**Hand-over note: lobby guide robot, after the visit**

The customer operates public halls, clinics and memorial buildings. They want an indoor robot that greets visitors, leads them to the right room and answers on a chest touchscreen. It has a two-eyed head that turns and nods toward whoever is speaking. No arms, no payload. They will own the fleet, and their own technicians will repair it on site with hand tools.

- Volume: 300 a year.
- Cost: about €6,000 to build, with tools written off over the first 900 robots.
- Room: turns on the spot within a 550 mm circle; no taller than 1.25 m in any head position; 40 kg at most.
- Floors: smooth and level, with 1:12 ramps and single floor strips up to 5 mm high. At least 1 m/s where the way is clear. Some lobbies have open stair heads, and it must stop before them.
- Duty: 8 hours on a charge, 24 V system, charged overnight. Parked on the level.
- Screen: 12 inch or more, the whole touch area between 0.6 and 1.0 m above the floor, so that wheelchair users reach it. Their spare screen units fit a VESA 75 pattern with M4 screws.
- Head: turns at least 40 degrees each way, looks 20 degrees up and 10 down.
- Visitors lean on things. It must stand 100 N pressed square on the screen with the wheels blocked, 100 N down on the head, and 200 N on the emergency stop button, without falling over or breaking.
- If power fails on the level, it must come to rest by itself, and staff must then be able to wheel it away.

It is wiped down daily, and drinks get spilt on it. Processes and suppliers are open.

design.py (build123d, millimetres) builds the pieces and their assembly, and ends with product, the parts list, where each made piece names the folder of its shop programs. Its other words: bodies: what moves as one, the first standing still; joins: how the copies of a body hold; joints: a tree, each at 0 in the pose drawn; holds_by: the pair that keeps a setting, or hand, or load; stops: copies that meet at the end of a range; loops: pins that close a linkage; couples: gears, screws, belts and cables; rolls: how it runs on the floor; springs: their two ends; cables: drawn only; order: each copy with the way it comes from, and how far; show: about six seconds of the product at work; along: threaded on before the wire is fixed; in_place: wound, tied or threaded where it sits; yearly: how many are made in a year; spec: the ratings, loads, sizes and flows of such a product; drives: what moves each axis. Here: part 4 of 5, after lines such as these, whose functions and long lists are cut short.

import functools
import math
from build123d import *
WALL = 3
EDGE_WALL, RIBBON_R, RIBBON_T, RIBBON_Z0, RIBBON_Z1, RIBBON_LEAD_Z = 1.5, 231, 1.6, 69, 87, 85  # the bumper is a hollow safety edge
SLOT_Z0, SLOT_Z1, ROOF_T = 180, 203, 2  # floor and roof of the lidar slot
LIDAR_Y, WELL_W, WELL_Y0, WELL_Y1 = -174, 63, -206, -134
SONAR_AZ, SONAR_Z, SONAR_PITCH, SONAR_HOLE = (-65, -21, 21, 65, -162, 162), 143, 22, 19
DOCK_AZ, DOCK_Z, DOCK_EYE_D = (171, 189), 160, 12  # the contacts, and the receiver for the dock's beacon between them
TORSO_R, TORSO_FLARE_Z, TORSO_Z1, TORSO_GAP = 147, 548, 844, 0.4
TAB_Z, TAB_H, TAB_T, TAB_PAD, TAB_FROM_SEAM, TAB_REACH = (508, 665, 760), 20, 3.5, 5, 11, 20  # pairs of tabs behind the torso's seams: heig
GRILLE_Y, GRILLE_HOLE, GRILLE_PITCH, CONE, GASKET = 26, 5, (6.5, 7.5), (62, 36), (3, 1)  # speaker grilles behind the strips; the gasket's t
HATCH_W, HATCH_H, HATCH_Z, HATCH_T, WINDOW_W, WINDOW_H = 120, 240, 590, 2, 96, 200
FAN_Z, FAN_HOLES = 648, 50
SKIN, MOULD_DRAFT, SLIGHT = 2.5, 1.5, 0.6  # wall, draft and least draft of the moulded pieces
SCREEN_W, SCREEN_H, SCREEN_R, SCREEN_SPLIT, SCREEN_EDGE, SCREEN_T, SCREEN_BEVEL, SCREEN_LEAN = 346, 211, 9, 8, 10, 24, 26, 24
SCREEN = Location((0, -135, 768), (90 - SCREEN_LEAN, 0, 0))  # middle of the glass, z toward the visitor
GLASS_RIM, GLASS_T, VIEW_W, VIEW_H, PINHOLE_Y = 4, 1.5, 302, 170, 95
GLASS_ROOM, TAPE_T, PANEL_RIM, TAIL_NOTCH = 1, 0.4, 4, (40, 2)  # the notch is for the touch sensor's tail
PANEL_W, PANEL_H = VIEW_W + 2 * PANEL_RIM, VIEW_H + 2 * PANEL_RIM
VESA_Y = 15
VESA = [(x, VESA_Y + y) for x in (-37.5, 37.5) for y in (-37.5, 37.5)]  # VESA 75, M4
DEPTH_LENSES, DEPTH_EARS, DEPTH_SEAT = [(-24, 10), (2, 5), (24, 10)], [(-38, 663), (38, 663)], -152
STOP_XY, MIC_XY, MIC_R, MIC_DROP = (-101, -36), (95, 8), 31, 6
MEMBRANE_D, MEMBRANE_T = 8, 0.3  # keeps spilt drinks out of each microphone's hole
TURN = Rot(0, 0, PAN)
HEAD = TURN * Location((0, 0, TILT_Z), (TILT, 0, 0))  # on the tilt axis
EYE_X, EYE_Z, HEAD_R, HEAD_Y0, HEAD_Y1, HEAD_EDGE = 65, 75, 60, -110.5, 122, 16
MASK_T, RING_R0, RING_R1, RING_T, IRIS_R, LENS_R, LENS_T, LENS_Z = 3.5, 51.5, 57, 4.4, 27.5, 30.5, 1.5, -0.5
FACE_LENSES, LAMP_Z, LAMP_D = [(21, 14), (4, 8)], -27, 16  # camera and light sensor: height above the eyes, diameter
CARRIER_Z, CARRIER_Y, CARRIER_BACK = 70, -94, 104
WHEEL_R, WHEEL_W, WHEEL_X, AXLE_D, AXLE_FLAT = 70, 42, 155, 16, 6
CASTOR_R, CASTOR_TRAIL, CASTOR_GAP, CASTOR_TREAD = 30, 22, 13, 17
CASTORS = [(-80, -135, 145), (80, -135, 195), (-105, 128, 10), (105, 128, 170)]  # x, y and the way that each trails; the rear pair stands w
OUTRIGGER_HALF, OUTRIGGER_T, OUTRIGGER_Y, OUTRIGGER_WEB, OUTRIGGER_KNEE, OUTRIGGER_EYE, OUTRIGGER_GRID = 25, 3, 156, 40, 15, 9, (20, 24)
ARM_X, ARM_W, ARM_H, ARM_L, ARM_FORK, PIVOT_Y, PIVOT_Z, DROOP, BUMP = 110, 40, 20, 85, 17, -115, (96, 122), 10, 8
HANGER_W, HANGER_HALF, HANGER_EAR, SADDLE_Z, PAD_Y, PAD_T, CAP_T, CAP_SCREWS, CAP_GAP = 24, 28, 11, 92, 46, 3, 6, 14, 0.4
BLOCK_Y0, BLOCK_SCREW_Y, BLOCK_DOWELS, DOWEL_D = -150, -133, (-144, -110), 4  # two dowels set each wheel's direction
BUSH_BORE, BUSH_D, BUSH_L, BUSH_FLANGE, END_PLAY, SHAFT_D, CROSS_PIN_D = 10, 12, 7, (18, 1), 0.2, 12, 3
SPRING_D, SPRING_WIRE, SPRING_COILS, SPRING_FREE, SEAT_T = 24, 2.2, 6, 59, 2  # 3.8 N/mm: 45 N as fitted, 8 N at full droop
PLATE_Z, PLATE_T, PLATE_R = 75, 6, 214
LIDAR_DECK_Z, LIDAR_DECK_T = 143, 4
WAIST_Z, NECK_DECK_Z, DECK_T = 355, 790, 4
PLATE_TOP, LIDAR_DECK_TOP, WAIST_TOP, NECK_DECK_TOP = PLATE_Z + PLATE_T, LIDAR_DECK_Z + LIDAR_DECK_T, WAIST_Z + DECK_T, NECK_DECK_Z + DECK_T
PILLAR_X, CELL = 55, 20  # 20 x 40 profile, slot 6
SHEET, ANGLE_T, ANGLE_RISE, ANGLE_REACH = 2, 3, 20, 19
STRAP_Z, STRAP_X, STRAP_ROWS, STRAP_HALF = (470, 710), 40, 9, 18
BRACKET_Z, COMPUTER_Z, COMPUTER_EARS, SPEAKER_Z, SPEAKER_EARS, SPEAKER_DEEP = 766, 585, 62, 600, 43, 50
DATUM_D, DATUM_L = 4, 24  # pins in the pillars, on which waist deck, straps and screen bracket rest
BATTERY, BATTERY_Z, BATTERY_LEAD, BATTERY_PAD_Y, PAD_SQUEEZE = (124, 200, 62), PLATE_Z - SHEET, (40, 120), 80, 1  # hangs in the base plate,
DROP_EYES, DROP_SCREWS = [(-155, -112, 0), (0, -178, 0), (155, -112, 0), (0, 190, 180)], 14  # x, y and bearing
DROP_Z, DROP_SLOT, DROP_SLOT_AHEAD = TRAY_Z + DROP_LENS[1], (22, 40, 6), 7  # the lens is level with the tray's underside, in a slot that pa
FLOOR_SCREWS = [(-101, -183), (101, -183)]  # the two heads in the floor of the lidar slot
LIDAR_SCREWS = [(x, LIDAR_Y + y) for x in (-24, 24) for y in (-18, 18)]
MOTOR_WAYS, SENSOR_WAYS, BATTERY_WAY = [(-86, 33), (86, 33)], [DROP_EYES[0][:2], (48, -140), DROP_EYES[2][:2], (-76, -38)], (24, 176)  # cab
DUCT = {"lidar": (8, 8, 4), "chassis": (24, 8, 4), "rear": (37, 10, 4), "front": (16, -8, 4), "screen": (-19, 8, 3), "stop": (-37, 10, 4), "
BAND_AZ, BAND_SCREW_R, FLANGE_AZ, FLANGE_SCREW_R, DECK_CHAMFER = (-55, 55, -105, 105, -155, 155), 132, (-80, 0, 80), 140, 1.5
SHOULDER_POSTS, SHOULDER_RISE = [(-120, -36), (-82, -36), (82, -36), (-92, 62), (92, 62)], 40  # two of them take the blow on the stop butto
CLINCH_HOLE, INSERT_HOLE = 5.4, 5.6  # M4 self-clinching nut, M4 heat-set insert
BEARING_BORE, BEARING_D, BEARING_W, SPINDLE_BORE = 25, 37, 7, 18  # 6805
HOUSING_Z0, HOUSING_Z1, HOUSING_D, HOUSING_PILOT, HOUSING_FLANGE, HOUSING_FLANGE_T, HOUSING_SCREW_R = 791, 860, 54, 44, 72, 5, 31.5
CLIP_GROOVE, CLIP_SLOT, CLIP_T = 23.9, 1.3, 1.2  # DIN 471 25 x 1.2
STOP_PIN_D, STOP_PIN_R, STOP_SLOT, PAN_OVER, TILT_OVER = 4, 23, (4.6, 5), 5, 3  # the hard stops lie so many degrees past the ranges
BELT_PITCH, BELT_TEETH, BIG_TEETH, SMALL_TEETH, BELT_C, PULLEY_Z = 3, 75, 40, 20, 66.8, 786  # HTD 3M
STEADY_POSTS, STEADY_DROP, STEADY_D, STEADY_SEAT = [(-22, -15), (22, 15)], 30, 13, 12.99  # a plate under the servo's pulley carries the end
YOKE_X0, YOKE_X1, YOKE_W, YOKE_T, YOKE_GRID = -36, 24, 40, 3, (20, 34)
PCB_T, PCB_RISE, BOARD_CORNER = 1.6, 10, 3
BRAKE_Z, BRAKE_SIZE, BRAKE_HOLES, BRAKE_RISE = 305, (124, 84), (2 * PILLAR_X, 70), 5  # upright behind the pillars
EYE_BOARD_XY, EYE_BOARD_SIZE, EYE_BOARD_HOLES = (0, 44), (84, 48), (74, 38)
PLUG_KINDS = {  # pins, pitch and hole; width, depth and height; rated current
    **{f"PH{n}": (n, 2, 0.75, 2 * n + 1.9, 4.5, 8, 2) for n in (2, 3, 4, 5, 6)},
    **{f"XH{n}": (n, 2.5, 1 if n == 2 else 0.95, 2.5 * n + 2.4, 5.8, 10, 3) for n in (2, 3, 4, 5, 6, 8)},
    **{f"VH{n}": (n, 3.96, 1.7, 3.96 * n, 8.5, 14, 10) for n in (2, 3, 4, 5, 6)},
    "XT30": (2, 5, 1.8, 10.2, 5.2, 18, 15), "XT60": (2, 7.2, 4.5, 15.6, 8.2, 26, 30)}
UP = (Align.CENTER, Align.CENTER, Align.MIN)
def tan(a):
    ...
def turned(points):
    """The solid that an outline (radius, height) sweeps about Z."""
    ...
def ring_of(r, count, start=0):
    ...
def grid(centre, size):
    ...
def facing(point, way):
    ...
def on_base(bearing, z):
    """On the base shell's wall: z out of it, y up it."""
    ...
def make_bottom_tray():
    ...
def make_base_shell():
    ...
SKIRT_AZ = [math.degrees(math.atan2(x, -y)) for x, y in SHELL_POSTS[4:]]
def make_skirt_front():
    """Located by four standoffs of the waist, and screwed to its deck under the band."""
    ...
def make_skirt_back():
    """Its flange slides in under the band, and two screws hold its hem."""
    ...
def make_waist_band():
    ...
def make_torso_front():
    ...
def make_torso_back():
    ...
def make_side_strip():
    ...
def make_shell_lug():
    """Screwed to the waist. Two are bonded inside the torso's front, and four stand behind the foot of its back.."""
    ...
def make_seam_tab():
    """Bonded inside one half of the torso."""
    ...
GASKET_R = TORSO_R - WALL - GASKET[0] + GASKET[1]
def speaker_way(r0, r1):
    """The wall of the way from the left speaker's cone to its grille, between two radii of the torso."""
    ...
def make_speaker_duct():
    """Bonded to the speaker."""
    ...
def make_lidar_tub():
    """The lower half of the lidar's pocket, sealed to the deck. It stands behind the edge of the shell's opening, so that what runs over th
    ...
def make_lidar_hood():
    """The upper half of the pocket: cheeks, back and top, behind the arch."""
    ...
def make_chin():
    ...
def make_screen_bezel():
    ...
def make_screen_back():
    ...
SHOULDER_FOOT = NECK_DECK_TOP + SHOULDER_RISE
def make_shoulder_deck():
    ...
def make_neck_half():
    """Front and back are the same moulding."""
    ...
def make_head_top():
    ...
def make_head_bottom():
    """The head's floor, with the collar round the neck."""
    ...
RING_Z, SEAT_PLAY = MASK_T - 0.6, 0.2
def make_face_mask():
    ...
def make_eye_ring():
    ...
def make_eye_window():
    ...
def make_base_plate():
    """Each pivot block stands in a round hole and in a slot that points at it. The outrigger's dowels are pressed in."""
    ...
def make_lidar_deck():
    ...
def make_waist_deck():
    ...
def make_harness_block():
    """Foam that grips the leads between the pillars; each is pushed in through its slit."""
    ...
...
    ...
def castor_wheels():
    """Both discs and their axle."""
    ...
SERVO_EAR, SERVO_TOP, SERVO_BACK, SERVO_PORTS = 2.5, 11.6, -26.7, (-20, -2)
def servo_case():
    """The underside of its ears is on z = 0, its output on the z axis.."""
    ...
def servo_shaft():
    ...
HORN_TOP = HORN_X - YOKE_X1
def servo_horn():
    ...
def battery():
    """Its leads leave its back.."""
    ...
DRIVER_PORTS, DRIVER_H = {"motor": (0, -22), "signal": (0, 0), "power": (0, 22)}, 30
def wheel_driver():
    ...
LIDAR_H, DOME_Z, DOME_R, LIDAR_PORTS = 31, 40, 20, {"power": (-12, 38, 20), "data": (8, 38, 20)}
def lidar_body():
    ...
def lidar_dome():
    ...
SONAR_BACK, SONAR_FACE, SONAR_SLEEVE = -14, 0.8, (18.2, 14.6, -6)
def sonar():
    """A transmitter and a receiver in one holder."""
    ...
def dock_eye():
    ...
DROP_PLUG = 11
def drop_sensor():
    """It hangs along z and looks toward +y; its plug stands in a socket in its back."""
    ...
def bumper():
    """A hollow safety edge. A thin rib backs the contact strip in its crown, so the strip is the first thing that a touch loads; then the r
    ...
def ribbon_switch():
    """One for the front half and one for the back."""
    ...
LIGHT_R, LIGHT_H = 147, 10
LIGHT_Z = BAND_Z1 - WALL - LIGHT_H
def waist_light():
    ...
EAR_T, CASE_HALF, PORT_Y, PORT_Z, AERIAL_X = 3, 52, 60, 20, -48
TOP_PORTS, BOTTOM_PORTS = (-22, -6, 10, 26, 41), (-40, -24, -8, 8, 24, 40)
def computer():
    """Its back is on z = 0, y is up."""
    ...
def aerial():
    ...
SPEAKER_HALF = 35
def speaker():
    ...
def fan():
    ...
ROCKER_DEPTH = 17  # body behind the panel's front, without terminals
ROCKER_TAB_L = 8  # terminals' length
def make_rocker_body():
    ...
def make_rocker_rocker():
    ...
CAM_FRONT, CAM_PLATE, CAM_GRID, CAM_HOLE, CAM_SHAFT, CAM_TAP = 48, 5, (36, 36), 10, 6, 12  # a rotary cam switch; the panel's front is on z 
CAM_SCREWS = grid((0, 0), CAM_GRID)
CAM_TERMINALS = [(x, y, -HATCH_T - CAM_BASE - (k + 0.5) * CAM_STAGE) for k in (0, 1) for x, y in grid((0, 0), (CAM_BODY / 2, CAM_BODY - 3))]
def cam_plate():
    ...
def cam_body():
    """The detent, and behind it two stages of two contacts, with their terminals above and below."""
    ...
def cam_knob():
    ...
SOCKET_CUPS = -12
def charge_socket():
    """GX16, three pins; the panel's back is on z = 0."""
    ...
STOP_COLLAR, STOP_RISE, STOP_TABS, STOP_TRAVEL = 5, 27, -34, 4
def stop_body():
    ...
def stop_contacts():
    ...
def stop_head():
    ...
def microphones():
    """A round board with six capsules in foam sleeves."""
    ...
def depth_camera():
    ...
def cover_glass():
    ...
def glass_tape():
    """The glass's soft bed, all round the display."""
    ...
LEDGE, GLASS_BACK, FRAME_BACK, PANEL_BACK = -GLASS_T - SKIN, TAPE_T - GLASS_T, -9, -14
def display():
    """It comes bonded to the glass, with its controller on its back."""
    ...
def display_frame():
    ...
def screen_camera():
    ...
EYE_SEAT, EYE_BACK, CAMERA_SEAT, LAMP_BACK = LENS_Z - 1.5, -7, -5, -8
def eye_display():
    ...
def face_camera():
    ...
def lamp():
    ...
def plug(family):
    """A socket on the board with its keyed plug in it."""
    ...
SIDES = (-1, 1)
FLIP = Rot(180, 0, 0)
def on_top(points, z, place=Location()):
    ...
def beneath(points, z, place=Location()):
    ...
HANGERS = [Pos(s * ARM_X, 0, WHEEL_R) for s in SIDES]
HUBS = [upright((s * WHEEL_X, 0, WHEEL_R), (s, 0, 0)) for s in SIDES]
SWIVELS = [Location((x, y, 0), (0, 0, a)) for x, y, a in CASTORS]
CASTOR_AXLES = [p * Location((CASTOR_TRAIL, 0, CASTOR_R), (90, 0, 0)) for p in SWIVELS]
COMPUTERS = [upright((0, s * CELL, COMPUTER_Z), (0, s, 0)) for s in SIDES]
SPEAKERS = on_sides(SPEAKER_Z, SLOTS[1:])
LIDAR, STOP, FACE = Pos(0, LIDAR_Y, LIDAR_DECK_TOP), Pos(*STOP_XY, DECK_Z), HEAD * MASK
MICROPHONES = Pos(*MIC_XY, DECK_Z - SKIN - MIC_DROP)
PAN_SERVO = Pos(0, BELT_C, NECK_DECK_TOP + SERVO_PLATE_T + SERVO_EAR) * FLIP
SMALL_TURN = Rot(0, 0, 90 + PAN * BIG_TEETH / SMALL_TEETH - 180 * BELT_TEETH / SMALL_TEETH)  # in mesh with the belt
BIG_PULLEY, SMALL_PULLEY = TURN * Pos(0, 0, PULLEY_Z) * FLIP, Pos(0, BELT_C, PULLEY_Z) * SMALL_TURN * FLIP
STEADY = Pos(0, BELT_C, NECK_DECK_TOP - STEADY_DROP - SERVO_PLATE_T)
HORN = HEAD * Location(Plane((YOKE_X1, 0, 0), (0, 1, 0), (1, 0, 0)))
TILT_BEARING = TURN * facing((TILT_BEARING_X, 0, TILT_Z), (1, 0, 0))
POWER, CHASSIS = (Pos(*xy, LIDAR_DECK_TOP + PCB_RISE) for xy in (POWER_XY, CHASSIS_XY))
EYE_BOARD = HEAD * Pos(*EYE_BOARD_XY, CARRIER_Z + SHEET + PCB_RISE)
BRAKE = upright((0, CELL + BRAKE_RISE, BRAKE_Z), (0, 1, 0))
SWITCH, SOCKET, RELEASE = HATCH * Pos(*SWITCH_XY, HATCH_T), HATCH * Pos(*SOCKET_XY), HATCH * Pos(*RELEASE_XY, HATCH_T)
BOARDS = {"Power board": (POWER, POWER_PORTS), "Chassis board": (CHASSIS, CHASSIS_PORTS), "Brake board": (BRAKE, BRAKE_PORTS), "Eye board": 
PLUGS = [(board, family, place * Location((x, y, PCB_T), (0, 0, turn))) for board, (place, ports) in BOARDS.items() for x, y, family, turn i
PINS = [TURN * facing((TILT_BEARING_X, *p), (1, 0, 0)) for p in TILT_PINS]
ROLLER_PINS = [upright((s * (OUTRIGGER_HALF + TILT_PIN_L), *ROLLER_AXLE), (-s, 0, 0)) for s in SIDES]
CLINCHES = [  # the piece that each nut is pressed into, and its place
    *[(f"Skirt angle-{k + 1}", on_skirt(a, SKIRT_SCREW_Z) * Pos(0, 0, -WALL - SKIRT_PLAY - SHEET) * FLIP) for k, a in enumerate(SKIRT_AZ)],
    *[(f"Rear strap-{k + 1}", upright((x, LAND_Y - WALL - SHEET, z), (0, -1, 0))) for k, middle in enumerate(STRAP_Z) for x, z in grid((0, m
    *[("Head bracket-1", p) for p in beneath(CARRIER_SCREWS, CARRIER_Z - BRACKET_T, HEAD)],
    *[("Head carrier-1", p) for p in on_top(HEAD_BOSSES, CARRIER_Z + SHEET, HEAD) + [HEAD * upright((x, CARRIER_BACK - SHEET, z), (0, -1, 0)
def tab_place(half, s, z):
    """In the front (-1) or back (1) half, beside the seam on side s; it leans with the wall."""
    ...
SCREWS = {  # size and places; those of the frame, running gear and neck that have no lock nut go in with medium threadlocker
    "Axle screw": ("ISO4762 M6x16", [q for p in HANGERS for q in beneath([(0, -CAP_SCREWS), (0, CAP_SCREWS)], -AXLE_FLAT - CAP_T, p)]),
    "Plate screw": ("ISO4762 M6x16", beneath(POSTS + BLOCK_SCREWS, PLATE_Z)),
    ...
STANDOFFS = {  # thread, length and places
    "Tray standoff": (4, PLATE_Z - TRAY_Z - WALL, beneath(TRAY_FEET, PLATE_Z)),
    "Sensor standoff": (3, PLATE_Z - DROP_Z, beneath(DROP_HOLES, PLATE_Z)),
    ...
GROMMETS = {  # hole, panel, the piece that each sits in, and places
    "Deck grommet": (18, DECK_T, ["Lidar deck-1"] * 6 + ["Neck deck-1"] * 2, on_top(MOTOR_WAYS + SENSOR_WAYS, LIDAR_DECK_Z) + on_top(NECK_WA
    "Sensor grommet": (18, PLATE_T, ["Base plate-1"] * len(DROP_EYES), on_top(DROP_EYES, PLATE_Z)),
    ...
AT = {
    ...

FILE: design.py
    "Skirt angle": [Rot(0, 0, a) for a in SKIRT_AZ],
    "Clinch nut": [p for _, p in CLINCHES],
    "Tilt pin": PINS + ROLLER_PINS,
    "Tilt pin nut": [p * Pos(0, 0, TILT_PIN_L + t) for pins, t in ((PINS, YOKE_T), (ROLLER_PINS, OUTRIGGER_T)) for p in pins],
    "Standoff nut": beneath(grid(EYE_BOARD_XY, EYE_BOARD_HOLES), CARRIER_Z, HEAD),
    "Floor washer": on_top(FLOOR_SCREWS, SLOT_Z0),
    "Computer": COMPUTERS,
    "Aerial": [p * facing((AERIAL_X, CASE_HALF, PORT_Z), (0, 1, 0)) for p in COMPUTERS],
    "Speaker": SPEAKERS,
    "Speaker duct": [Location((0, 0, SPEAKER_Z), (0, 90 - 90 * s, 0)) for s in SIDES],
    "Shell lug": [Rot(0, 0, a) for a in BAND_AZ],
    "Seam tab": [tab_place(half, s, z + half * (TAB_H / 2 + 1)) for half in SIDES for s in SIDES for z in TAB_Z],
    "Side strip": [Location(Plane.YZ.offset(s * (TORSO_R - WALL / 2 - 0.3) - WALL / 2)) for s in SIDES],
    "Fan nut": beneath(FAN_SCREWS, -15, HATCH),
    "Screen insert": beneath(VESA, -SCREEN_T, SCREEN),
    "Shoulder insert": beneath(SHOULDER_POSTS, SHOULDER_FOOT),
    "Microphone membrane": beneath(ring_of(MIC_R, 6), MIC_DROP, MICROPHONES),
    "Pan bearing": beneath([(0, 0)], HOUSING_Z0 + BEARING_W) + on_top([(0, 0)], HOUSING_Z1 - BEARING_W),
    "Neck half": [TURN * Rot(0, 0, a) for a in (0, 180)],
    "Eye": [FACE * Pos(s * EYE_X, 0) for s in SIDES],
}


def screws(name):
    return [place * screw(SCREWS[name][0]) for place in AT[name]]


def standoffs(name):
    return copies(name, standoff(*STANDOFFS[name][:2]))


def grommets(name):
    return copies(name, grommet(*GROMMETS[name][:2]))


def plugs(family):
    return copies(f"{family} plug", plug(family))


def copies(places, piece):
    return [place * piece for place in (AT[places] if isinstance(places, str) else places)]


# ================================================================ harness
def at(place, *point):
    return tuple((place * Pos(*point)).position)


def lead(d, colour, *way):
    """A cable in straight runs with round bends. A body's name in the list holds for the points after it."""
    body, owners, points = "frame", [], []
    for item in way:
        if isinstance(item, str):
            body = item
        else:
            owners.append(body)
            points.append(Vector(item))
    runs = [b - a for a, b in zip(points, points[1:])]
    wants = [0, *[4.5 * d * tan(a.get_angle(b) / 2) for a, b in zip(runs, runs[1:])], 0]
    fits = [min(1, run.length / (wants[k] + wants[k + 1] + 1e-9)) for k, run in enumerate(runs)]
    cuts = [want * min(fits[max(k - 1, 0) : k + 1]) for k, want in enumerate(wants)]
    through = []
    for k, run in enumerate(runs):
        heading = run.normalized()
        for owner, p in ((owners[k], points[k] + heading * cuts[k]), (owners[k + 1], points[k + 1] - heading * cuts[k + 1])):
            if not through or (p - Vector(through[-1][1])).length > 1:
                through.append([owner, [round(v, 2) for v in p], [round(v, 4) for v in heading]])
    return {"d": d, "finish": f"{colour} rubber", "through": through}

def twin(colour, *way, d=1.5):
    """Two wires side by side."""
    wires, middle = [{"d": d, "finish": f"{c} rubber", "through": []} for c in (colour, "black")], lead(2 * d, colour, *way)["through"]
    last = Vector(middle[0][2])
    across = Plane((0, 0, 0), z_dir=last).x_dir
    for owner, point, heading in middle:
        across, last = across - (last + Vector(heading)) * (across.dot(Vector(heading)) / (1 + last.dot(Vector(heading)))), Vector(heading)
        for s, wire in zip(SIDES, wires):
            wire["through"].append([owner, [round(v, 2) for v in Vector(point) + across * (s * 0.52 * d)], heading])
    return wires


def port(board, name, rise, shift=0):
    """The top of a plug, and the point above it where its lead turns."""
    place, ports = BOARDS[board]
    x, y, family, _ = ports[name]
    return [at(place, x + shift, y, PCB_T + PLUG_KINDS[family][5] + z) for z in (0, rise)]


def power(name, rise=30, shift=0):
    return port("Power board", name, rise, shift)


def chassis(name, rise=15):
    return port("Chassis board", name, rise)


def brake(name, rise=25):
    return port("Brake board", name, rise)


def into(which, end, number, run=25):
    """The way into a plug of the front (0) or rear (1) computer, at its top (1) or bottom (-1)."""
    x = (TOP_PORTS if end > 0 else BOTTOM_PORTS)[number]
    return [at(COMPUTERS[which], x, end * (PORT_Y + y), PORT_Z) for y in (run, 0)]


def duct(name, z1, z0=280):
    """Up between the pillars."""
    return [(*DUCT[name][:2], z) for z in (z0, z1)]


def driver(side, name, rise, shift=0):
    return [at(AT["Wheel driver"][side > 0] * Pos(shift, 0), *DRIVER_PORTS[name], DRIVER_H + z) for z in (rise, 0)]


def sonar_end(k):
    return [at(AT["Sonar"][k], 0, SONAR_PITCH / 2, SONAR_BACK - z) for z in (22, 0)]


def drop_lead(k, rise, *way):
    """Down through the lidar deck, to the plug in the sensor's back."""
    return lead(2.5, "grey", *chassis(f"drop {k + 1}", rise), *way, (*DROP_EYES[k][:2], DROP_Z + DROP_PLUG))


def screen_end(x):
    return [at(SCREEN, x, VESA_Y, PANEL_BACK - z) for z in (75, 0)]


def servo_port(place, k, run):
    return [at(place, SERVO_PORTS[k], 0, SERVO_BACK + 0.5 - z) for z in (run, 0)]


def neck(*points):
    return ["neck", *[at(TURN, *p) for p in points]]


def head(*points):
    return ["head", *[at(HEAD, *p) for p in points]]


def dock_lead(k, colour):
    return lead(2.4, colour, *power("dock", 21, 4 * k - 4), *[(36, 194, 190)][:k], *[at(AT["Dock terminal"][k], TERMINAL_F + TERMINAL_BARRELL + run, 0, TERMINAL_BARREL / 2) for run in (18, -0.8)])


def battery_lead(s, colour):
    (x, z), (u, v) = BATTERY_LEAD, BATTERY_WAY
    return lead(3.6, colour, (x + 3 * s, BATTERY[1] / 2, z), (x + 3 * s, 125, z), (u + 3 * s, v + 3, z), (u + 3 * s, v + 3, 160), (u + 3 * s, v - 4, 205), *power("battery", 20.4, 3.6 * s)[::-1])


def eye_lead(s, name):
    return lead(3, "white", "head", *port("Eye board", name, 16), *head((s * EYE_X, -40, 109), (s * EYE_X, -70, EYE_Z + 16)), at(FACE, s * EYE_X, 16, EYE_BACK))


RELEASE_END, TAIL_Y = at(RELEASE, *CAM_TERMINALS[4]), -PANEL_H / 2 - GLASS_ROOM
SWITCH_END, SOCKET_END, NECK_SERVO = at(SWITCH, 0, 0, -ROCKER_DEPTH - ROCKER_TAB_L), at(SOCKET, 0, 0, SOCKET_CUPS), TURN * TILT_SERVO
HARNESS = [
    battery_lead(1, "red"),
    battery_lead(-1, "black"),
    lead(6, "red", *power("switch", 40), (SWITCH_END[0], 80, 320), (SWITCH_END[0], 80, SWITCH_END[2]), SWITCH_END),
    lead(5, "red", *power("socket", 40), (SOCKET_END[0], 92, 320), (SOCKET_END[0], 92, SOCKET_END[2]), SOCKET_END),
    lead(4, "grey", *power("brake", 40), (45, 60, 310), *brake("link")[::-1]),
    lead(7, "black", *brake("release", 58), (*RELEASE_END[:2], 350), RELEASE_END),
    dock_lead(0, "red"),
    dock_lead(1, "black"),
    *twin("red", *power("fan", 45), (42, 104, 320), (42, 104, 560), (42, 120.5, 600), (42, 120.5, FAN_Z - 12), (30, 120.5, FAN_Z - 12)),
    *[cable for s, side in zip(SIDES, ("right", "left")) for cable in (
        lead(5, "red", *power(f"{side} driver", 34 + 6 * s), *driver(s, "power", 33.6 + 6 * s)),
        lead(3, "grey", *chassis(f"{side} driver", 26), (s * 104, -36, 192.6), (s * 156, 20, 192.6), (s * 156, 60, 192.6), *driver(s, "signal", 15.6)),
        lead(5, "black", *brake(f"{side} motor"), *driver(s, "motor", 60, -s * 8)),
        lead(5.5, "black", f"{side} hanger", at(HUBS[s > 0], 0, 0, 1 - AXLE_END), (s * 79, 0, WHEEL_R), "frame", (s * 82, 28, 100), (s * 86, 33, 135), (s * 86, 33, 205), *driver(s, "motor", 28)))],
    *[lead(3, "grey", *chassis(f"sonar {k + 1}", 14), (s * 90, -80, 182.6), (s * 128, -62, 155), *sonar_end(k)) for s, k in ((-1, 0), (1, 3))],
    *[lead(3, "grey", *chassis(f"sonar {k + 1}", 14), (s * 58, -118, 182.6), (s * 58, -122, 155), *sonar_end(k)) for s, k in ((-1, 1), (1, 2))],
    *[lead(3, "grey", *chassis(f"sonar {k + 1}", 21), (s * 33, -10, 190), (s * 33, 22, 190), (s * 24, 50, 192), (s * 70, 140, 192), (s * 66, 172, 185), *sonar_end(k)) for s, k in ((-1, 4), (1, 5))],
    lead(3, "grey", *chassis("dock eye", 18), (-21, 20, 187), (-21, 50, 190), (-10, 170, 190), *[at(on_base(180, DOCK_Z), 0, 0, SONAR_BACK - z) for z in (22, 0)]),
    *[drop_lead(k, 20, (s * 34, -116, 188.6), (s * 66, -114, 162), (*SENSOR_WAYS[k], 162)) for s, k in ((-1, 0), (1, 2))],
    drop_lead(1, 12, (36, -118, 180.6), (*SENSOR_WAYS[1], 166), (*SENSOR_WAYS[1], 112), (*DROP_EYES[1][:2], 112)),
    drop_lead(3, 14, (*SENSOR_WAYS[3], 182.6), (*SENSOR_WAYS[3], 120), (-67.5, -5, 120), (-67.5, 115, 120), (*DROP_EYES[3][:2], 120)),
    lead(3.5, "grey", *chassis("bumper", 14), (82, -66, 180.6), (108, -80, 166), (158, -109, 166), (158, -109, 104), (200, -72, 100), (205, 0, RIBBON_LEAD_Z), (RIBBON_R, 0, RIBBON_LEAD_Z)),
    lead(3, "red", *power("logic", 15), *chassis("logic", 15)[::-1]),
    lead(5, "grey", *power("link", 34), *chassis("link", 34)[::-1]),
    *twin("white", *chassis("light", 60), (10, 96, 245), (10, 96, LIGHT_Z + LIGHT_H / 2), (10, LIGHT_R - 0.4, LIGHT_Z + LIGHT_H / 2)),
    lead(3, "red", at(LIDAR, *LIDAR_PORTS["power"]), (-12, -120, 167), (-12, -116, 193), (-8, -70, 196), (30, 10, 196), *power("lidar", 27.4)[::-1]),
    lead(4, "blue", at(LIDAR, *LIDAR_PORTS["data"]), (8, -120, 167), (8, -112, 194), (8, -70, 194), *duct("lidar", 430), *into(1, -1, 2, 45)),
    lead(4, "black", *chassis("computer", 40), *duct("chassis", 430), *into(1, -1, 1, 45)),
    lead(4, "red", *power("rear computer"), *duct("rear", 430), *into(1, -1, 0, 45)),
    lead(4, "red", *power("front computer"), *duct("front", 430), *into(0, -1, 4, 45)),
    lead(4, "blue", *into(0, -1, 2, 35)[::-1], *into(1, -1, 3, 35)),
    *[wire for s in SIDES for wire in twin("grey", *[at(SPEAKERS[s > 0], 0, -SPEAKER_HALF - y, 35) for y in (0, 62)], (s * 90, -CELL - PORT_Z, COMPUTER_Z - PORT_Y - 22), *into(0, -1, 5 * (s > 0), 22))],
    lead(3, "red", *power("screen"), *duct("screen", 690), *screen_end(-4)),
    lead(5, "black", *into(0, 1, 2, 45)[::-1], *screen_end(4)),
    lead(0.6, "orange", *[at(SCREEN, 0, y, LEDGE - z) for y, z in ((PINHOLE_Y - 2, 3.5), (PINHOLE_Y - 2, 6.5), (VESA_Y + 25, 6.5))]),  # flat cable
    lead(0.3, "orange", *[at(SCREEN, 0, y, z) for y, z in ((TAIL_Y, GLASS_BACK), (TAIL_Y, FRAME_BACK - 2), (VESA_Y - 25, FRAME_BACK - 2))]),  # the touch sensor's flat tail
    lead(3.5, "black", (0, DEPTH_SEAT + PCB_T, DEPTH_EARS[0][1]), (0, -110, DEPTH_EARS[0][1]), (-14, -70, 690), *into(1, 1, 2, 45)),
    lead(4, "yellow", *power("stop"), (-37, 30, 240), *duct("stop", 670), (-48, 36, 740), (-75, 33, 770), (-75, 33, 820), (STOP_XY[0], 15, 820), (STOP_XY[0], -8, 802), (*STOP_XY, 802), at(STOP, 0, 0, STOP_TABS)),
    lead(4, "red", *power("servos"), *duct("servos", 670), (-40, 42, 735), (-69, 39, 765), (-69, 39, 841), *servo_port(PAN_SERVO, 0, 15.3)),
    lead(3, "black", at(MICROPHONES, -10, 8, -8), at(MICROPHONES, -10, 8, -28), (61, 40, 812), (61, 40, 770), (34, 26, 735), *into(0, 1, 4, 50)),
    lead(4, "red", *servo_port(PAN_SERVO, 1, 15.3)[::-1], (55, 44, 841), (55, 44, 742), (0, 3.5, 742), (0, 3.5, 775), *neck((0, 3.5, 884), (-20, 0, 908)), *servo_port(NECK_SERVO, 0, 17.8)),
    lead(3, "red", "neck", *servo_port(NECK_SERVO, 1, 15)[::-1], *neck((-17.2, 3, 990)), *head((0, 2.5, 54), (0, 2.5, 109.6)), *port("Eye board", "bus", 16)[::-1]),
    lead(3.5, "black", *into(0, 1, 1, 50)[::-1], (0, -3.5, 735), (0, -3.5, 775), *neck((0, -3.5, 884), (-12, -20, 915), (-12, -20, 985)), *head((0, -2.5, 54), (0, -2.5, EYE_Z + 15)), at(FACE, 0, 15, CAMERA_SEAT - PCB_T)),
    eye_lead(-1, "right eye"),
    eye_lead(1, "left eye"),
    *twin("white", "head", *port("Eye board", "lamp", 16), *head((10, -72, 109.6), (6, -78, EYE_Z + LAMP_Z)), at(FACE, 0, LAMP_Z, LAMP_BACK - 12), at(FACE, 0, LAMP_Z, LAMP_BACK)),
]


# ================================================================ words for the lists of pieces and steps
WHITE, BLACK, GREEN, ZINC, ALUMINIUM = "#f1f1ee plastic", "#0c0d10 plastic", "#5c776d plastic", "zinc steel", "aluminium"
S235, ALLOY, SHEET_ALLOY, FREE_STEEL = "mild steel S235", "aluminium 6061-T6", "aluminium 5052-H32", "free-cutting steel 11SMnPb30"
ABOVE, BELOW, AHEAD, BEHIND = [0, 0, 1], [0, 0, -1], [0, -1, 0], [0, 1, 0]


def made(material, finish, *names):
    return {name: {"folder": name.lower().replace(" ", "_").replace("-", "_"), "material": material, "finish": finish} for name in names}


def unit(bought, parts, **more):
    """A bought unit: for each of its parts a material, a finish and grams."""
    return {name: {"bought": bought, "material": material, "finish": finish, "grams": grams, **({"threads": threads} if threads else {}), **more} for name, (material, finish, grams, *threads) in parts.items()}


def thread(male, d, start, end):
    return {"male": male, "d": d, "pitch": PITCH[d], "from": list(start), "to": list(end)}


def each(name, *numbers):
    return [f"{name}-{k}" for k in numbers or range(1, len(AT[name]) + 1)]


def between(name, z0, z1):
    return [k + 1 for k, place in enumerate(AT[name]) if z0 <= place.position.Z <= z1]


def way(place, *local):
    return [round(v, 4) for v in Vector(at(place, *(local or (0, 0, 1)))) - place.position]


def put(names, heading, travel):
    return {"put": [names] if isinstance(names, str) else names, "from": heading, "travel": travel}


def fit(name, *numbers, travel=25, sign=1):
    """A step for each way that these copies face."""
    steps = {}
    for k in numbers or range(1, len(AT[name]) + 1):
        steps.setdefault(tuple(way(AT[name][k - 1], 0, 0, sign)), []).append(f"{name}-{k}")
    return [put(names, list(heading), travel) for heading, names in steps.items()]


def fit_grommets(panel):
    return [step for name, row in GROMMETS.items() if panel in row[2] for step in fit(name, *[k + 1 for k, seat in enumerate(row[2]) if seat == panel], travel=10)]


def clinched(piece):
    return fit("Clinch nut", *[k + 1 for k, (seat, _) in enumerate(CLINCHES) if seat == piece], travel=8)


def plugs_of(board):
    return [f"{family} plug-{[f for _, f, _ in PLUGS[: k + 1]].count(family)}" for k, (on, family, _) in enumerate(PLUGS) if on == board]


def built(name, first, steps, heading, travel):
    """A group that is built aside, then put in."""
    return [{"group": name, "steps": [{"put": first}, *steps]}, put("@" + name, heading, travel)]


def slot_steps(z0, z1):
    return fit("Slot screw", *between("Slot screw", z0, z1), travel=60)


def castor(k):
    return [f"Castor stem-{k}", f"Castor body-{k}", f"Castor wheels-{k}", *each("Castor tyre", 2 * k - 1, 2 * k)]


WHEELS = ((1, "right"), (2, "left"))


def bushes(k, *pivots):
    """The numbers of the bushes at these pivots of side k."""
    return [8 * (k - 1) + 2 * p + n for p in pivots for n in (1, 2)]


def pinned(k, *pivots):
    """The pins at these pivots of side k."""
    return [f"{name}-{4 * k - 3 + p}" for name in ("Pivot pin", "Cross pin") for p in pivots]


def linkage(k):
    """One side's block, arms and hanger, built aside and set on the base plate."""
    pin = lambda p: [*fit("Pivot pin", 4 * k - 3 + p, travel=45, sign=-1), *fit("Cross pin", 4 * k - 3 + p)]
    return built(f"linkage {k}", [f"Pivot block-{k}"], [
        *fit("Pivot bush", *bushes(k, 0, 3), travel=10), *fit("Block dowel", 2 * k - 1, 2 * k, travel=10), put(f"Swing arm-{2 * k - 1}", BEHIND, 30), *pin(0),
        *built(f"hanger {k}", [f"Wheel hanger-{k}"], fit("Pivot bush", *bushes(k, 1, 2), travel=10), BEHIND, 30), *pin(1), put(f"Swing arm-{2 * k}", ABOVE, 40), *pin(2), *pin(3)], ABOVE, 40)


def tilt_pins(*numbers):
    """These pins go in, each with its screw and nut."""
    return [*fit("Tilt pin", *numbers, travel=15, sign=-1), *fit("Tilt pin screw", *numbers), *fit("Tilt pin nut", *numbers, travel=10)]


if __name__ == "__main__":
    insert = tube(INSERT_HOLE, 4, -6, 0)
    assembly = Compound(children=[
        Pos(0, 0, PLATE_Z) * make_base_plate(),  # Base plate-1
        *copies("Pivot block", make_pivot_block()),  # Pivot block
        *copies("Block dowel", dowel(DOWEL_D, 10)),  # Block dowel
        *copies("Arm pad", turned([(0, 0), (5, 0), (4.2, -PAD_T), (0, -PAD_T)])),  # Arm pad
        *copies("Swing arm", make_swing_arm()),  # Swing arm
        *copies(HANGERS, make_wheel_hanger()),  # Wheel hanger
        *copies("Pivot bush", bush()),  # Pivot bush
        *copies("Pivot pin", make_pivot_pin()),  # Pivot pin
        *copies("Cross pin", spring_pin(CROSS_PIN_D, ARM_H)),  # Cross pin
        *copies(HUBS, hub_stator()),  # Hub stator
        *copies(HUBS, hub_rotor()),  # Hub rotor
        *copies(HUBS, tyre(WHEEL_R, WHEEL_R - 14, -WHEEL_W / 2, WHEEL_W / 2, 9)),  # Tyre
        *copies([p * Pos(0, 0, -AXLE_FLAT - CAP_T) for p in HANGERS], make_axle_cap()),  # Axle cap
        *screws("Axle screw"),  # Axle screw
        *copies("Spring seat", make_spring_seat()),  # Spring seat
        *copies([p * Pos(0, 0, HANGER_TOP + SEAT_T) for p in HANGERS], make_wheel_spring()),  # Wheel spring
        *copies(on_top(CASTORS, 0), castor_stem()),  # Castor stem
        *copies(SWIVELS, castor_body()),  # Castor body
        *copies(CASTOR_AXLES, castor_wheels()),  # Castor wheels
        *copies("Castor tyre", tyre(CASTOR_R, CASTOR_HUB, CASTOR_GAP / 2, CASTOR_GAP / 2 + CASTOR_TREAD, 3)),  # Castor tyre
        *copies("Castor washer", tube(20, 10.5, 0, 2)),  # Castor washer
        *copies("Castor nut", lock_nut(10)),  # Castor nut
        *copies("Deck post", make_deck_post()),  # Deck post
        *screws("Plate screw"),  # Plate screw
        *standoffs("Tray standoff"),  # Tray standoff
        Location() * make_bottom_tray(),  # Bottom tray-1
        Location() * bumper(),  # Bumper-1
        *copies([Rot(0, 0, a) for a in (0, 180)], ribbon_switch()),  # Ribbon switch
        *screws("Tray screw"),  # Tray screw
        *copies("Outrigger dowel", dowel(DOWEL_D, 10)),  # Outrigger dowel
        Location() * make_outrigger(),  # Outrigger-1
        *screws("Outrigger screw"),  # Outrigger screw
        *copies("Anti-tip roller", make_anti_tip_roller()),  # Anti-tip roller
        *standoffs("Sensor standoff"),  # Sensor standoff
        *copies("Drop sensor", drop_sensor()),  # Drop sensor
        *screws("Drop sensor screw"),  # Drop sensor screw
        Pos(0, 0, BATTERY_Z - SHEET) * make_battery_tray(),  # Battery tray-1
        Pos(0, 0, BATTERY_Z) * battery(),  # Battery-1
        Pos(0, 0, BATTERY_Z) * make_battery_strap(),  # Battery strap-1
        *copies("Battery pad", Box(*BATTERY_PAD, align=UP)),  # Battery pad
        *screws("Battery screw"),  # Battery screw
        Pos(0, 0, LIDAR_DECK_Z) * make_lidar_deck(),  # Lidar deck-1
        *screws("Deck screw"),  # Deck screw
        *copies("Pillar", make_pillar()),  # Pillar
        *copies("Datum pin", spring_pin(DATUM_D, DATUM_L)),  # Datum pin
        *screws("Pillar foot screw"),  # Pillar foot screw
        *copies("Pillar angle", make_pillar_angle()),  # Pillar angle
        *screws("Angle screw"),  # Angle screw
        *copies("Slot nut", slot_nut()),  # Slot nut
        *screws("Slot screw"),  # Slot screw
        LIDAR * lidar_body(),  # Lidar body-1
        LIDAR * lidar_dome(),  # Lidar dome-1
        *screws("Lidar screw"),  # Lidar screw
        Location() * make_lidar_tub(),  # Lidar tub-1
        *copies("Wheel driver", wheel_driver()),  # Wheel driver
        *screws("Driver screw"),  # Driver screw
        *standoffs("Board standoff"),  # Board standoff
        POWER * make_power_board(),  # Power board-1
        CHASSIS * make_chassis_board(),  # Chassis board-1
        *screws("Board screw"),  # Board screw
        *copies("Board spacer", tube(10, 5.3, 0, BRAKE_RISE)),  # Board spacer
        BRAKE * make_brake_board(),  # Brake board-1
        *screws("Brake board screw"),  # Brake board screw
        *plugs("PH2"),  # PH2 plug
        *plugs("PH3"),  # PH3 plug
        *plugs("PH4"),  # PH4 plug
        *plugs("PH5"),  # PH5 plug
        *plugs("PH6"),  # PH6 plug
        *plugs("XH2"),  # XH2 plug
        *plugs("XH3"),  # XH3 plug
        *plugs("XH4"),  # XH4 plug
        *plugs("XH5"),  # XH5 plug
        *plugs("XH6"),  # XH6 plug
        *plugs("XH8"),  # XH8 plug
        *plugs("VH2"),  # VH2 plug
        *plugs("VH3"),  # VH3 plug
        *plugs("VH4"),  # VH4 plug
        *plugs("VH5"),  # VH5 plug
        *plugs("VH6"),  # VH6 plug
        *plugs("XT30"),  # XT30 plug
        *plugs("XT60"),  # XT60 plug
        *copies("Shell post", make_shell_post()),  # Shell post
        *screws("Post screw"),  # Post screw
        *standoffs("Floor standoff"),  # Floor standoff
        Location() * make_base_shell(),  # Base shell-1
        *copies("Sonar", sonar()),  # Sonar
        *copies("Sonar sleeve", tube(*SONAR_SLEEVE, SONAR_FACE)),  # Sonar sleeve
        on_base(180, DOCK_Z) * dock_eye(),  # Dock eye-1
        *copies("Dock contact", make_dock_contact()),  # Dock contact
        *copies("Dock washer", tube(12, 6.4, 0, 1.6)),  # Dock washer
        *copies("Dock thin nut", nut(6, 10, 3)),  # Dock thin nut
        *copies("Dock terminal", make_terminal_terminal()),  # Dock terminal
        *copies("Dock terminal", make_terminal_sleeve()),  # Terminal sleeve
        *copies("Dock spring washer", spring_washer()),  # Dock spring washer
        *copies("Dock nut", nut(6, 10, 5.2)),  # Dock nut
        *copies("Floor washer", tube(12, 4.3, 0, 1)),  # Floor washer
        *screws("Floor screw"),  # Floor screw
        Location() * make_slot_roof(),  # Slot roof-1
        *screws("Roof screw"),  # Roof screw
        Location() * make_lidar_hood(),  # Lidar hood-1
        *screws("Hood screw"),  # Hood screw
        *copies("Hood nut", lock_nut(3)),  # Hood nut
        Pos(0, 0, WAIST_Z) * make_waist_deck(),  # Waist deck-1
        *standoffs("Band standoff"),  # Band standoff
        Pos(0, 0, WAIST_TOP) * make_harness_block(),  # Harness block-1
        Location() * make_skirt_front(),  # Skirt front-1
        *screws("Flange screw"),  # Flange screw
        Location() * make_skirt_back(),  # Skirt back-1
        *copies("Skirt angle", make_skirt_angle()),  # Skirt angle
        *screws("Skirt screw"),  # Skirt screw
        *copies("Clinch nut", clinch_nut()),  # Clinch nut
        Pos(0, 0, LIGHT_Z) * waist_light(),  # Waist light-1
        Location() * make_waist_band(),  # Waist band-1
        *copies("Computer", computer()),  # Computer
        *copies("Aerial", aerial()),  # Aerial
        *copies("Speaker", speaker()),  # Speaker
        *copies("Speaker duct", make_speaker_duct()),  # Speaker duct
        *copies("Speaker duct", speaker_way(GASKET_R, GASKET_R + GASKET[0])),  # Speaker gasket
        *copies([Pos(0, 0, z) for z in STRAP_Z], make_rear_strap()),  # Rear strap
        SCREEN * make_screen_bracket(),  # Screen bracket-1
        Location() * make_torso_front(),  # Torso front-1
        *copies("Shell lug", make_shell_lug()),  # Shell lug
        *screws("Lug screw"),  # Lug screw
        *copies("Seam tab", make_seam_tab()),  # Seam tab
        *copies("Side strip", make_side_strip()),  # Side strip
        Location() * make_chin(),  # Chin-1
        Location() * depth_camera(),  # Depth camera-1
        *screws("Chin screw"),  # Chin screw
        SCREEN * make_screen_bezel(),  # Screen bezel-1
        SCREEN * glass_tape(),  # Glass tape-1
        SCREEN * cover_glass(),  # Touch glass-1
        SCREEN * display(),  # Display-1
        SCREEN * display_frame(),  # Display frame-1
        SCREEN * screen_camera(),  # Screen camera-1
        SCREEN * make_screen_back(),  # Screen back-1
        *copies("Screen insert", insert),  # Screen insert
        *screws("Bezel screw"),  # Bezel screw
        *screws("Screen screw"),  # Screen screw
        Location() * make_torso_back(),  # Torso back-1
        *screws("Back screw"),  # Back screw
        HATCH * make_hatch(),  # Hatch-1
        *screws("Hatch screw"),  # Hatch screw
        HATCH * Pos(0, FAN_Z - HATCH_Z) * fan(),  # Fan-1
        *screws("Fan screw"),  # Fan screw
        *copies("Fan nut", nut(3, 5.5, 2.4)),  # Fan nut
        SWITCH * make_rocker_body(),  # Main switch-1
        SWITCH * make_rocker_rocker(),  # Main switch rocker-1
        SOCKET * charge_socket(),  # Charge socket-1
        SOCKET * Pos(0, 0, HATCH_T) * nut(16, 18, 2),  # Socket nut-1
        RELEASE * cam_body(),  # Release switch-1
        RELEASE * cam_plate(),  # Release plate-1
        RELEASE * cam_knob(),  # Release knob-1

        *screws("Release screw"),  # Release screw
        Pos(0, 0, NECK_DECK_Z) * make_neck_deck(),  # Neck deck-1
        *screws("Pillar top screw"),  # Pillar top screw
        Location() * make_pan_housing(),  # Pan housing-1
        *screws("Housing screw"),  # Housing screw
        *copies("Pan bearing", outer_ring(BEARING_D, 28.8, BEARING_W)),  # Pan bearing outer ring
        *copies("Pan bearing", tube(28.8, BEARING_BORE, 0, BEARING_W)),  # Pan bearing inner ring
        Pos(0, 0, HOUSING_Z0 + BEARING_W) * wave_washer(),  # Wave washer-1
        TURN * make_spindle(),  # Spindle-1
        TURN * Pos(0, -STOP_PIN_R, HOUSING_Z1 - 4) * dowel(STOP_PIN_D, 12),  # Stop pin-1
        TURN * Pos(0, 0, HOUSING_Z0 - CLIP_T) * clip(CLIP_GROOVE, 28.7, CLIP_T, 4.2, 0.6),  # Circlip-1
        BIG_PULLEY * pulley(BIG_TEETH, BEARING_BORE, 34, 4),  # Spindle pulley-1
        *screws("Big set screw"),  # Big set screw
        Pos(0, BELT_C, NECK_DECK_TOP) * make_servo_plate(),  # Servo plate-1
        *screws("Tension screw"),  # Tension screw
        PAN_SERVO * servo_case(),  # Pan servo-1
        Pos(PAN_SERVO.position) * SMALL_TURN * FLIP * servo_shaft(),  # Pan servo shaft-1
        *screws("Pan servo screw"),  # Pan servo screw
        SMALL_PULLEY * pulley(SMALL_TEETH, 6, 14, 3),  # Servo pulley-1
        *screws("Small set screw"),  # Small set screw
        Pos(0, 0, PULLEY_Z - PULLEY_HUB - 1.2 - PULLEY_FACE / 2) * belt(),  # Belt-1
        *standoffs("Steady standoff"),  # Steady standoff
        STEADY * make_steady_plate(),  # Steady plate-1
        STEADY * Pos(0, 0, -1) * outer_ring(STEADY_D, 8.2, 5, (15, 1)),  # Steady bearing outer ring-1
        STEADY * tube(8.2, 6, -1, 4),  # Steady bearing inner ring-1
        *screws("Steady screw"),  # Steady screw
        Location() * make_shoulder_deck(),  # Shoulder deck-1
        *copies("Shoulder insert", insert),  # Shoulder insert
        *standoffs("Shoulder standoff"),  # Shoulder standoff
        *screws("Shoulder screw"),  # Shoulder screw
        STOP * stop_body(),  # Stop button body-1
        STOP * stop_head(),  # Stop button head-1
        STOP * Pos(0, 0, -SKIN) * tube(20, 16, -4, 0),  # Stop button nut-1
        STOP * stop_contacts(),  # Stop button contacts-1
        *copies("Microphone membrane", Cylinder(MEMBRANE_D / 2, MEMBRANE_T, align=UP)),  # Microphone membrane
        MICROPHONES * microphones(),  # Microphone array-1
        *screws("Microphone screw"),  # Microphone screw
        TURN * make_servo_cheek(),  # Servo cheek-1
        TURN * make_bearing_cheek(),  # Bearing cheek-1
        *screws("Yoke screw"),  # Yoke screw
        TURN * TILT_SERVO * servo_case(),  # Tilt servo-1
        HORN * servo_horn(),  # Tilt servo horn-1
        *screws("Tilt servo screw"),  # Tilt servo screw
        HEAD * make_head_bracket(),  # Head bracket-1
        *screws("Horn screw"),  # Horn screw
        TILT_BEARING * outer_ring(16, 10.6, 5, (18, 1.1)),  # Tilt bearing outer ring-1
        TILT_BEARING * tube(10.6, 8, 0, 5),  # Tilt bearing inner ring-1
        *copies("Tilt pin", make_tilt_pin()),  # Tilt pin
        *screws("Tilt pin screw"),  # Tilt pin screw
        *copies("Tilt pin nut", lock_nut(4)),  # Tilt pin nut
        *copies("Neck half", make_neck_half()),  # Neck half
        *screws("Neck screw"),  # Neck screw
        HEAD * make_head_bottom(),  # Head bottom-1
        HEAD * make_head_carrier(),  # Head carrier-1
        *screws("Carrier screw"),  # Carrier screw
        EYE_BOARD * make_eye_board(),  # Eye board-1
        *copies("Standoff nut", lock_nut(3)),  # Standoff nut
        FACE * make_face_mask(),  # Face mask-1
        *screws("Face screw"),  # Face screw
        *copies([p * Pos(0, 0, RING_Z) for p in AT["Eye"]], make_eye_ring()),  # Eye ring
        *copies([p * Pos(0, 0, LENS_Z) for p in AT["Eye"]], make_eye_window()),  # Eye window
        *copies("Eye", eye_display()),  # Eye display
        FACE * face_camera(),  # Face camera-1
        *screws("Camera screw"),  # Camera screw
        FACE * Pos(0, LAMP_Z) * lamp(),  # Face lamp-1
        HEAD * make_head_top(),  # Head top-1
        *screws("Collar screw"),  # Collar screw
        *screws("Head screw"),  # Head screw
        *grommets("Deck grommet"),  # Deck grommet
        *grommets("Sensor grommet"),  # Sensor grommet
        *grommets("Battery grommet"),  # Battery grommet
        *grommets("Head grommet"),  # Head grommet
        *grommets("Display grommet"),  # Display grommet
    ])

product = {
    "name": "Lobby guide robot",
    "yearly": 300,
    "pieces": {
        **made("ABS", WHITE, "Base shell", "Skirt front", "Skirt back", "Torso front", "Torso back", "Shoulder deck", "Head top", "Head bottom", "Eye ring"),
        **made("ABS", GREEN, "Bottom tray", "Chin"),
        **made("ABS", BLACK, "Screen bezel", "Screen back", "Neck half", "Face mask"),
        **made("PC", "#44605a plastic", "Waist band"),
        **made("acrylic", "#3a3d42 plastic", "Side strip"),
        **made("acrylic", "clear", "Eye window"),
        **made("ABS", "white plastic", "Shell lug", "Seam tab"),
        **made("PA12", "black plastic", "Lidar hood", "Lidar tub", "Speaker duct"),
        **made("foam", "dark grey rubber", "Harness block"),
        **made(S235, "black paint", "Base plate", "Lidar deck"),
        **made(S235, ZINC, "Axle cap", "Battery tray", "Battery strap", "Pillar angle", "Skirt angle", "Rear strap", "Screen bracket", "Neck deck", "Servo plate", "Steady plate", "Servo cheek", "Bearing cheek"),
        **made(SHEET_ALLOY, ALUMINIUM, "Waist deck", "Head bracket", "Head carrier"),
        **made(SHEET_ALLOY, "#f1f1ee paint", "Slot roof", "Hatch"),
        **made("aluminium 6063-T6", ALUMINIUM, "Pillar"),
        **made(ALLOY, ALUMINIUM, "Swing arm", "Wheel hanger", "Pivot block", "Pan housing", "Spindle", "Shell post"),
        **made(FREE_STEEL, "blackened steel", "Deck post", "Pivot pin", "Tilt pin"),
        **made("acetal (POM)", "black plastic", "Anti-tip roller", "Spring seat"),
        **made("spring steel", "steel", "Wheel spring"),
        **made("brass C360", "nickel", "Dock contact"),
        **made("FR4", "green", "Power board", "Chassis board", "Eye board", "Brake board"),
        **made(S235, ZINC, "Outrigger"),
        **{name: {"bought": size, **({"finish": ZINC} if name == "Floor screw" else {})} for name, (size, _) in SCREWS.items()},
        **{name: {"bought": size} for name, size in {
            "Arm pad": "FOOT 10x3", "Castor washer": "ISO7089 M10", "Castor nut": "ISO7040 M10", "Dock washer": "ISO7089 M6", "Dock thin nut": "ISO4035 M6", "Dock nut": "ISO4032 M6", "Fan nut": "ISO4032 M3",
            "Hood nut": "ISO10511 M3", "Standoff nut": "ISO10511 M3", "Tilt pin nut": "ISO10511 M4", "Clinch nut": "CLINCH M4",
            "Pan bearing outer ring": "BEARING 6805", "Pan bearing inner ring": "BEARING 6805"}.items()},
        **{name: unit(f"male-female hexagon standoff M{d} x {length} + {STANDOFF[d][1]}, brass", {name: ("brass", "brass", round(0.022 * d * d * length, 1), thread(True, d, (0, 0, 0), (0, 0, -STANDOFF[d][1])),
                                                                                                         thread(False, d, (0, 0, length), (0, 0, length - STANDOFF[d][1])))})[name] for name, (d, length, _) in STANDOFFS.items()},
        **{name: unit(f"rubber grommet for a {hole} mm hole in {panel} mm sheet", {name: ("rubber", "black rubber", 1)})[name] for name, (hole, panel, *_) in GROMMETS.items()},
        **{name: unit("brass heat-set insert M4 x 6, knurl 6.3, for a 5.6 hole", {name: ("brass", "brass", 0.8, thread(False, 4, (0, 0, 0), (0, 0, -6)))})[name] for name in ("Screen insert", "Shoulder insert")},
        **unit("T-slot nut with sprung ball, for 20 x 40 profile, slot 6, M5, steel", {"Slot nut": ("steel", ZINC, 2, thread(False, 5, (0, 0, -0.8), (0, 0, -5.5)))}),
        **unit("hardened dowel pin 4 m6 x 10, steel, ISO 8734", {name: ("hardened steel, 60 HRC", "ground steel", 0.99) for name in ("Block dowel", "Outrigger dowel")}),
        **unit("slotted spring pin ISO 8752 3 x 20, heavy duty, 6.32 kN", {"Cross pin": ("spring steel", "blackened steel", 0.66)}, flexible=True),
        **unit("slotted spring pin ISO 8752 4 x 24, heavy duty, 11.24 kN", {"Datum pin": ("spring steel", "blackened steel", 1.41)}, flexible=True),
        **unit("spring lock washer M6, DIN 127 B, 6.1 x 11.8 x 1.6", {"Dock spring washer": ("steel", ZINC, 0.86)}),
        **unit("wave spring washer for bearing 6805, 36.6 x 31 x 0.3, 2.5 high when free, 40 N", {"Wave washer": ("spring steel", "steel", 0.7)}, flexible=True),
        **unit("hardened dowel pin 4 m6 x 12, steel, ISO 8734", {"Stop pin": ("hardened steel, 60 HRC", "ground steel", 1.18)}),
        **unit("crimp ring terminal M6, blue, 1.5-2.5 mm2", {"Dock terminal": ("copper, tinned", "tin", 1.06), "Terminal sleeve": ("PVC", "blue plastic", 0.09)}),
        **unit("self-adhesive EPDM foam pad 36 x 20 x 3", {"Battery pad": ("foam", "black rubber", 0.5)}),
        **unit("aluminium round spacer M5 x 5, plain, outside 10", {"Board spacer": ("aluminium", ALUMINIUM, 0.8)}),
        **unit("large washer ISO 7093 M4", {"Floor washer": ("steel", ZINC, 0.8)}),
        **unit("self-adhesive EPDM foam strip 4 x 3", {"Speaker gasket": ("foam", "black rubber", 0.4)}),
        **unit("flanged plain bush 10 x 12 x 7, flange 18, plastic", {"Pivot bush": ("PA6", "dark grey plastic", 0.56)}),
        **unit("external circlip DIN 471 25 x 1.2", {"Circlip": ("spring steel", "blackened steel", 1.9)}, flexible=True),
        **unit("flanged ball bearing F688-2RS, 8 x 16 x 5", {"Tilt bearing outer ring": ("steel", "steel", 2.8), "Tilt bearing inner ring": ("steel", "steel", 1.5)}),
        **unit("flanged ball bearing F686-2RS, 6 x 13 x 5", {"Steady bearing outer ring": ("steel", "steel", 2), "Steady bearing inner ring": ("steel", "steel", 1)}),
        **unit("timing pulley HTD 3M, 40 teeth, 9 mm belt, supplied bored to 25", {"Spindle pulley": ("aluminium 6061", ALUMINIUM, 30, thread(False, 4, (BEARING_BORE / 2, 0, PULLEY_HUB / 2), (17, 0, PULLEY_HUB / 2)))}),
        **unit("timing pulley HTD 3M, 20 teeth, 9 mm belt, bore 6", {"Servo pulley": ("aluminium 6061", ALUMINIUM, 11, thread(False, 3, (3, 0, PULLEY_HUB / 2), (7, 0, PULLEY_HUB / 2)))}),
        **unit("timing belt HTD 3M, 9 wide, 225 long", {"Belt": ("rubber", "black rubber", 5)}),
        **unit("brushless hub motor 140 mm, 24 V 150 W, 0.6 N m/A, 0.25 ohm a phase, sealed bearings, Hall sensors and 4096-count encoder", {"Hub stator": ("steel", "steel", 1250), "Hub rotor": ("aluminium", "dark grey paint", 800), "Tyre": ("rubber", "black rubber", 250)}),
        **unit("twin-wheel swivel castor 60 with soft treads, 75 high, stem M10 x 25, 50 kg", {"Castor stem": ("steel", ZINC, 32, thread(True, 10, (0, 0, PLATE_Z), (0, 0, PLATE_Z + CASTOR_STEM))), "Castor body": ("PA6", "#d8d8d4 plastic", 35),
                                                                    "Castor wheels": ("PA6", "#d8d8d4 plastic", 55), "Castor tyre": ("TPU", "#3c3f42 plastic", 19)}),
        **unit("bus servo 12 V, 4.4 N m stall, 12-bit encoder, with 6 mm shaft", {"Pan servo": ("aluminium", "black paint", 78), "Pan servo shaft": ("steel", "steel", 6)}),
        **unit("bus servo 12 V, 4.4 N m stall, 12-bit encoder, with disc horn", {"Tilt servo": ("aluminium", "black paint", 78),
                                                                                "Tilt servo horn": ("aluminium", ALUMINIUM, 4, *[thread(False, 3, (*p, HORN_TOP), (*p, HORN_TOP - 3)) for p in HORN_SCREWS])}),
        **unit("lithium-ion battery pack 24 V 25 Ah with 40 A protection board, its own thermistor and XT60 lead", {"Battery": ("PVC", "#27497a plastic", 3300)}),
        **unit("brushless servo driver 24 V, 10 A, 20 A peak, RS-485", {"Wheel driver": ("aluminium", "black paint", 210)}),
        **unit("3D lidar 360 degrees, 12 V 6 W, Ethernet", {"Lidar body": ("aluminium", "#4a4d50 paint", 240, *[thread(False, 3, (x, y - LIDAR_Y, 0), (x, y - LIDAR_Y, 7)) for x, y in LIDAR_SCREWS]), "Lidar dome": ("PC", "#0f2a33 plastic", 25)}),
        **unit("ultrasonic ranging sensor pair 40 kHz, 5 V", {"Sonar": ("ABS", WHITE, 14), "Sonar sleeve": ("silicone", "#8d9194 plastic", 0.8)}),
        **unit("infrared time-of-flight drop sensor 5 V, 18 degree cone, analogue output 0.5 to 4.5 V, with socket", {"Drop sensor": ("ABS", "black plastic", 6)}),
        **unit("infrared receiver for a dock's beacon, 5 V, 12 mm", {"Dock eye": ("PC", BLACK, 3)}),
        **unit("safety edge 32 x 12, made up as a ring, with two contact strips of 25 N, each ended by 8k2", {"Bumper": ("rubber EPDM", "black rubber", 230), "Ribbon switch": ("TPE", "black plastic", 28)}),
        **unit("side-view LED strip 12 V 5 W, green, in a PVC sleeve 4 x 10", {"Waist light": ("PVC", "#7dffb0 plastic", 45)}),
        **unit("fanless computer 12 V 12 W with radio, two Ethernet ports and a speaker amplifier", {"Computer": ("aluminium", "#33363a paint", 620, thread(True, 6.35, (AERIAL_X, CASE_HALF, PORT_Z), (AERIAL_X, CASE_HALF + 6, PORT_Z)))}),
        **unit("stub aerial 2.4 and 5 GHz, SMA", {"Aerial": ("TPU", "black plastic", 8, thread(False, 6.35, (0, 0, 0), (0, 0, 7)))}),
        **unit("boxed speaker 4 ohm 5 W", {"Speaker": ("ABS", "black plastic", 130)}),
        **unit("axial fan 60 x 60 x 15, 12 V 1.5 W, 28 m3/h", {"Fan": ("PBT-GF30", "black plastic", 32)}),
        **unit("round rocker switch, hole 23, on-off, 16 A 250 V", {"Main switch": ("PA6", "black plastic", 6), "Main switch rocker": ("PC", "black plastic", 2.5)}),
        **unit("on-off cam switch with detent, 4 poles of 16 A, 48 mm front, terminals above and below", {
            "Release switch": ("PA6", "black plastic", 74, *[thread(False, 4, (*p, -HATCH_T), (*p, -HATCH_T - CAM_TAP)) for p in CAM_SCREWS]), "Release plate": ("ABS", "grey plastic", 9), "Release knob": ("PA6", "black plastic", 8)}),
        **unit("GX16 charging socket, 3 pins, 29.4 V 7 A", {"Charge socket": ("zinc", "nickel", 12, thread(True, 16, (0, 0, 0), (0, 0, 11.5))), "Socket nut": ("brass", "nickel", 1.4, thread(False, 16, (0, 0, 0), (0, 0, 2)))}),
        **unit("emergency stop button 16 mm, 30 mm fluted head, twist release, 2 NC", {
            "Stop button body": ("PA6", "#d9b021 plastic", 5, thread(True, 16, (0, 0, -9.5), (0, 0, -0.5))), "Stop button head": ("PA6", "#b3121f plastic", 6),
            "Stop button nut": ("PA6", "grey plastic", 1.5, thread(False, 16, (0, 0, -4), (0, 0, 0))), "Stop button contacts": ("PA6", "grey plastic", 5)}),
        **unit("six-microphone array, USB 5 V", {"Microphone array": ("FR4", "#1c1e20 plastic", 20)}),
        **unit("waterproof acoustic membrane, polyurethane film with an adhesive ring, 8 across, 0.3 thick", {"Microphone membrane": ("TPU", "black plastic", 0.01)}),
        **unit("structured-light depth camera module, USB 5 V 2 W", {"Depth camera": ("aluminium", BLACK, 18)}),
        **unit("touch display 13.6 inch, 1920 x 1080, 12 V 7 W, optically bonded to its cover glass", {"Touch glass": ("glass", "clear", 185), "Display": ("glass", "#1d3566 plastic", 440), "Display frame": ("PC", BLACK, 40)}),
        **unit("double-sided acrylic foam tape 0.4, die-cut frame", {"Glass tape": ("foam", "black plastic", 5)}),
        **unit("camera module 2 MP, USB 5 V", {"Screen camera": ("FR4", BLACK, 2)}),
        **unit("camera module 8 MP with light sensor, USB 5 V", {"Face camera": ("FR4", "#23262b plastic", 7)}),
        **unit("round LCD module 2.1 inch, 480 x 480, 5 V, with graphics controller and 16 MB of flash, serial", {"Eye display": ("glass", "#2f7bff plastic", 22)}),
        **unit("white LED lamp 16 mm with reflector, 5 V 0.5 W", {"Face lamp": ("PC", "chrome", 3)}),
        **{f"{family} plug": unit(f"{family if 'XT' in family else 'JST ' + family[:2]} connector, {pins} pins, {amps} A, header and plug",
                                  {"pair": ("PA6", "yellow plastic" if "XT" in family else "white plastic", round(w * deep * high / 800, 1))})["pair"] for family, (pins, _, _, w, deep, high, amps) in PLUG_KINDS.items()},
    },
    "bodies": {
        "frame": ["Base plate-1"],
        **{f"{side} upper arm": [f"Swing arm-{2 * k}", *pinned(k, 2, 3)] for k, side in WHEELS},
        **{f"{side} lower arm": [f"Swing arm-{2 * k - 1}", *pinned(k, 0, 1)] for k, side in WHEELS},
        **{f"{side} hanger": [f"Wheel hanger-{k}", f"Hub stator-{k}", f"Axle cap-{k}", f"Spring seat-{k}", *each("Pivot bush", *bushes(k, 1, 2)), *each("Axle screw", 2 * k - 1, 2 * k)] for k, side in WHEELS},
        **{f"{side} wheel": [f"Hub rotor-{k}", f"Tyre-{k}"] for k, side in WHEELS},
        **{f"castor {k}": castor(k)[1:2] for k in (1, 2, 3, 4)},
        **{f"castor wheels {k}": castor(k)[2:] for k in (1, 2, 3, 4)},
        **{f"{side} anti-tip roller": [f"Anti-tip roller-{k}"] for k, side in WHEELS},
        "neck": ["Spindle-1", "Stop pin-1", "Circlip-1", *each("Pan bearing inner ring", 1, 2), "Spindle pulley-1", "Big set screw-1", "Servo cheek-1", "Bearing cheek-1", *each("Yoke screw"), "Tilt servo-1", *each("Tilt servo screw"),
                 *each("Tilt pin", 1, 2, 3), *each("Tilt pin screw", 1, 2, 3), *each("Tilt pin nut", 1, 2, 3), "Tilt bearing inner ring-1", *each("Neck half"), *each("Neck screw")],
        "servo pulley": ["Pan servo shaft-1", "Servo pulley-1", "Small set screw-1", "Steady bearing inner ring-1"],
        "head": ["Head bracket-1", "Tilt servo horn-1", *each("Horn screw"), "Tilt bearing outer ring-1", "Head carrier-1", *each("Carrier screw"), "Head bottom-1", "Head top-1", *each("Collar screw"), *each("Head screw"),
                 "Eye board-1", *plugs_of("Eye board"), *each("Board standoff", 9, 10, 11, 12), *each("Board screw", 9, 10, 11, 12), "Face mask-1", *each("Face screw"), *each("Eye ring", 1, 2), *each("Eye window", 1, 2),
                 *each("Eye display", 1, 2), "Face camera-1", *each("Camera screw"), "Face lamp-1", "Head grommet-1", *each("Display grommet", 2, 3), *each("Standoff nut"), *each("Clinch nut", *range(11, len(CLINCHES) + 1))],
        "stop button": ["Stop button head-1"],
        "main switch": ["Main switch rocker-1"],
        "release knob": ["Release knob-1"],
    },
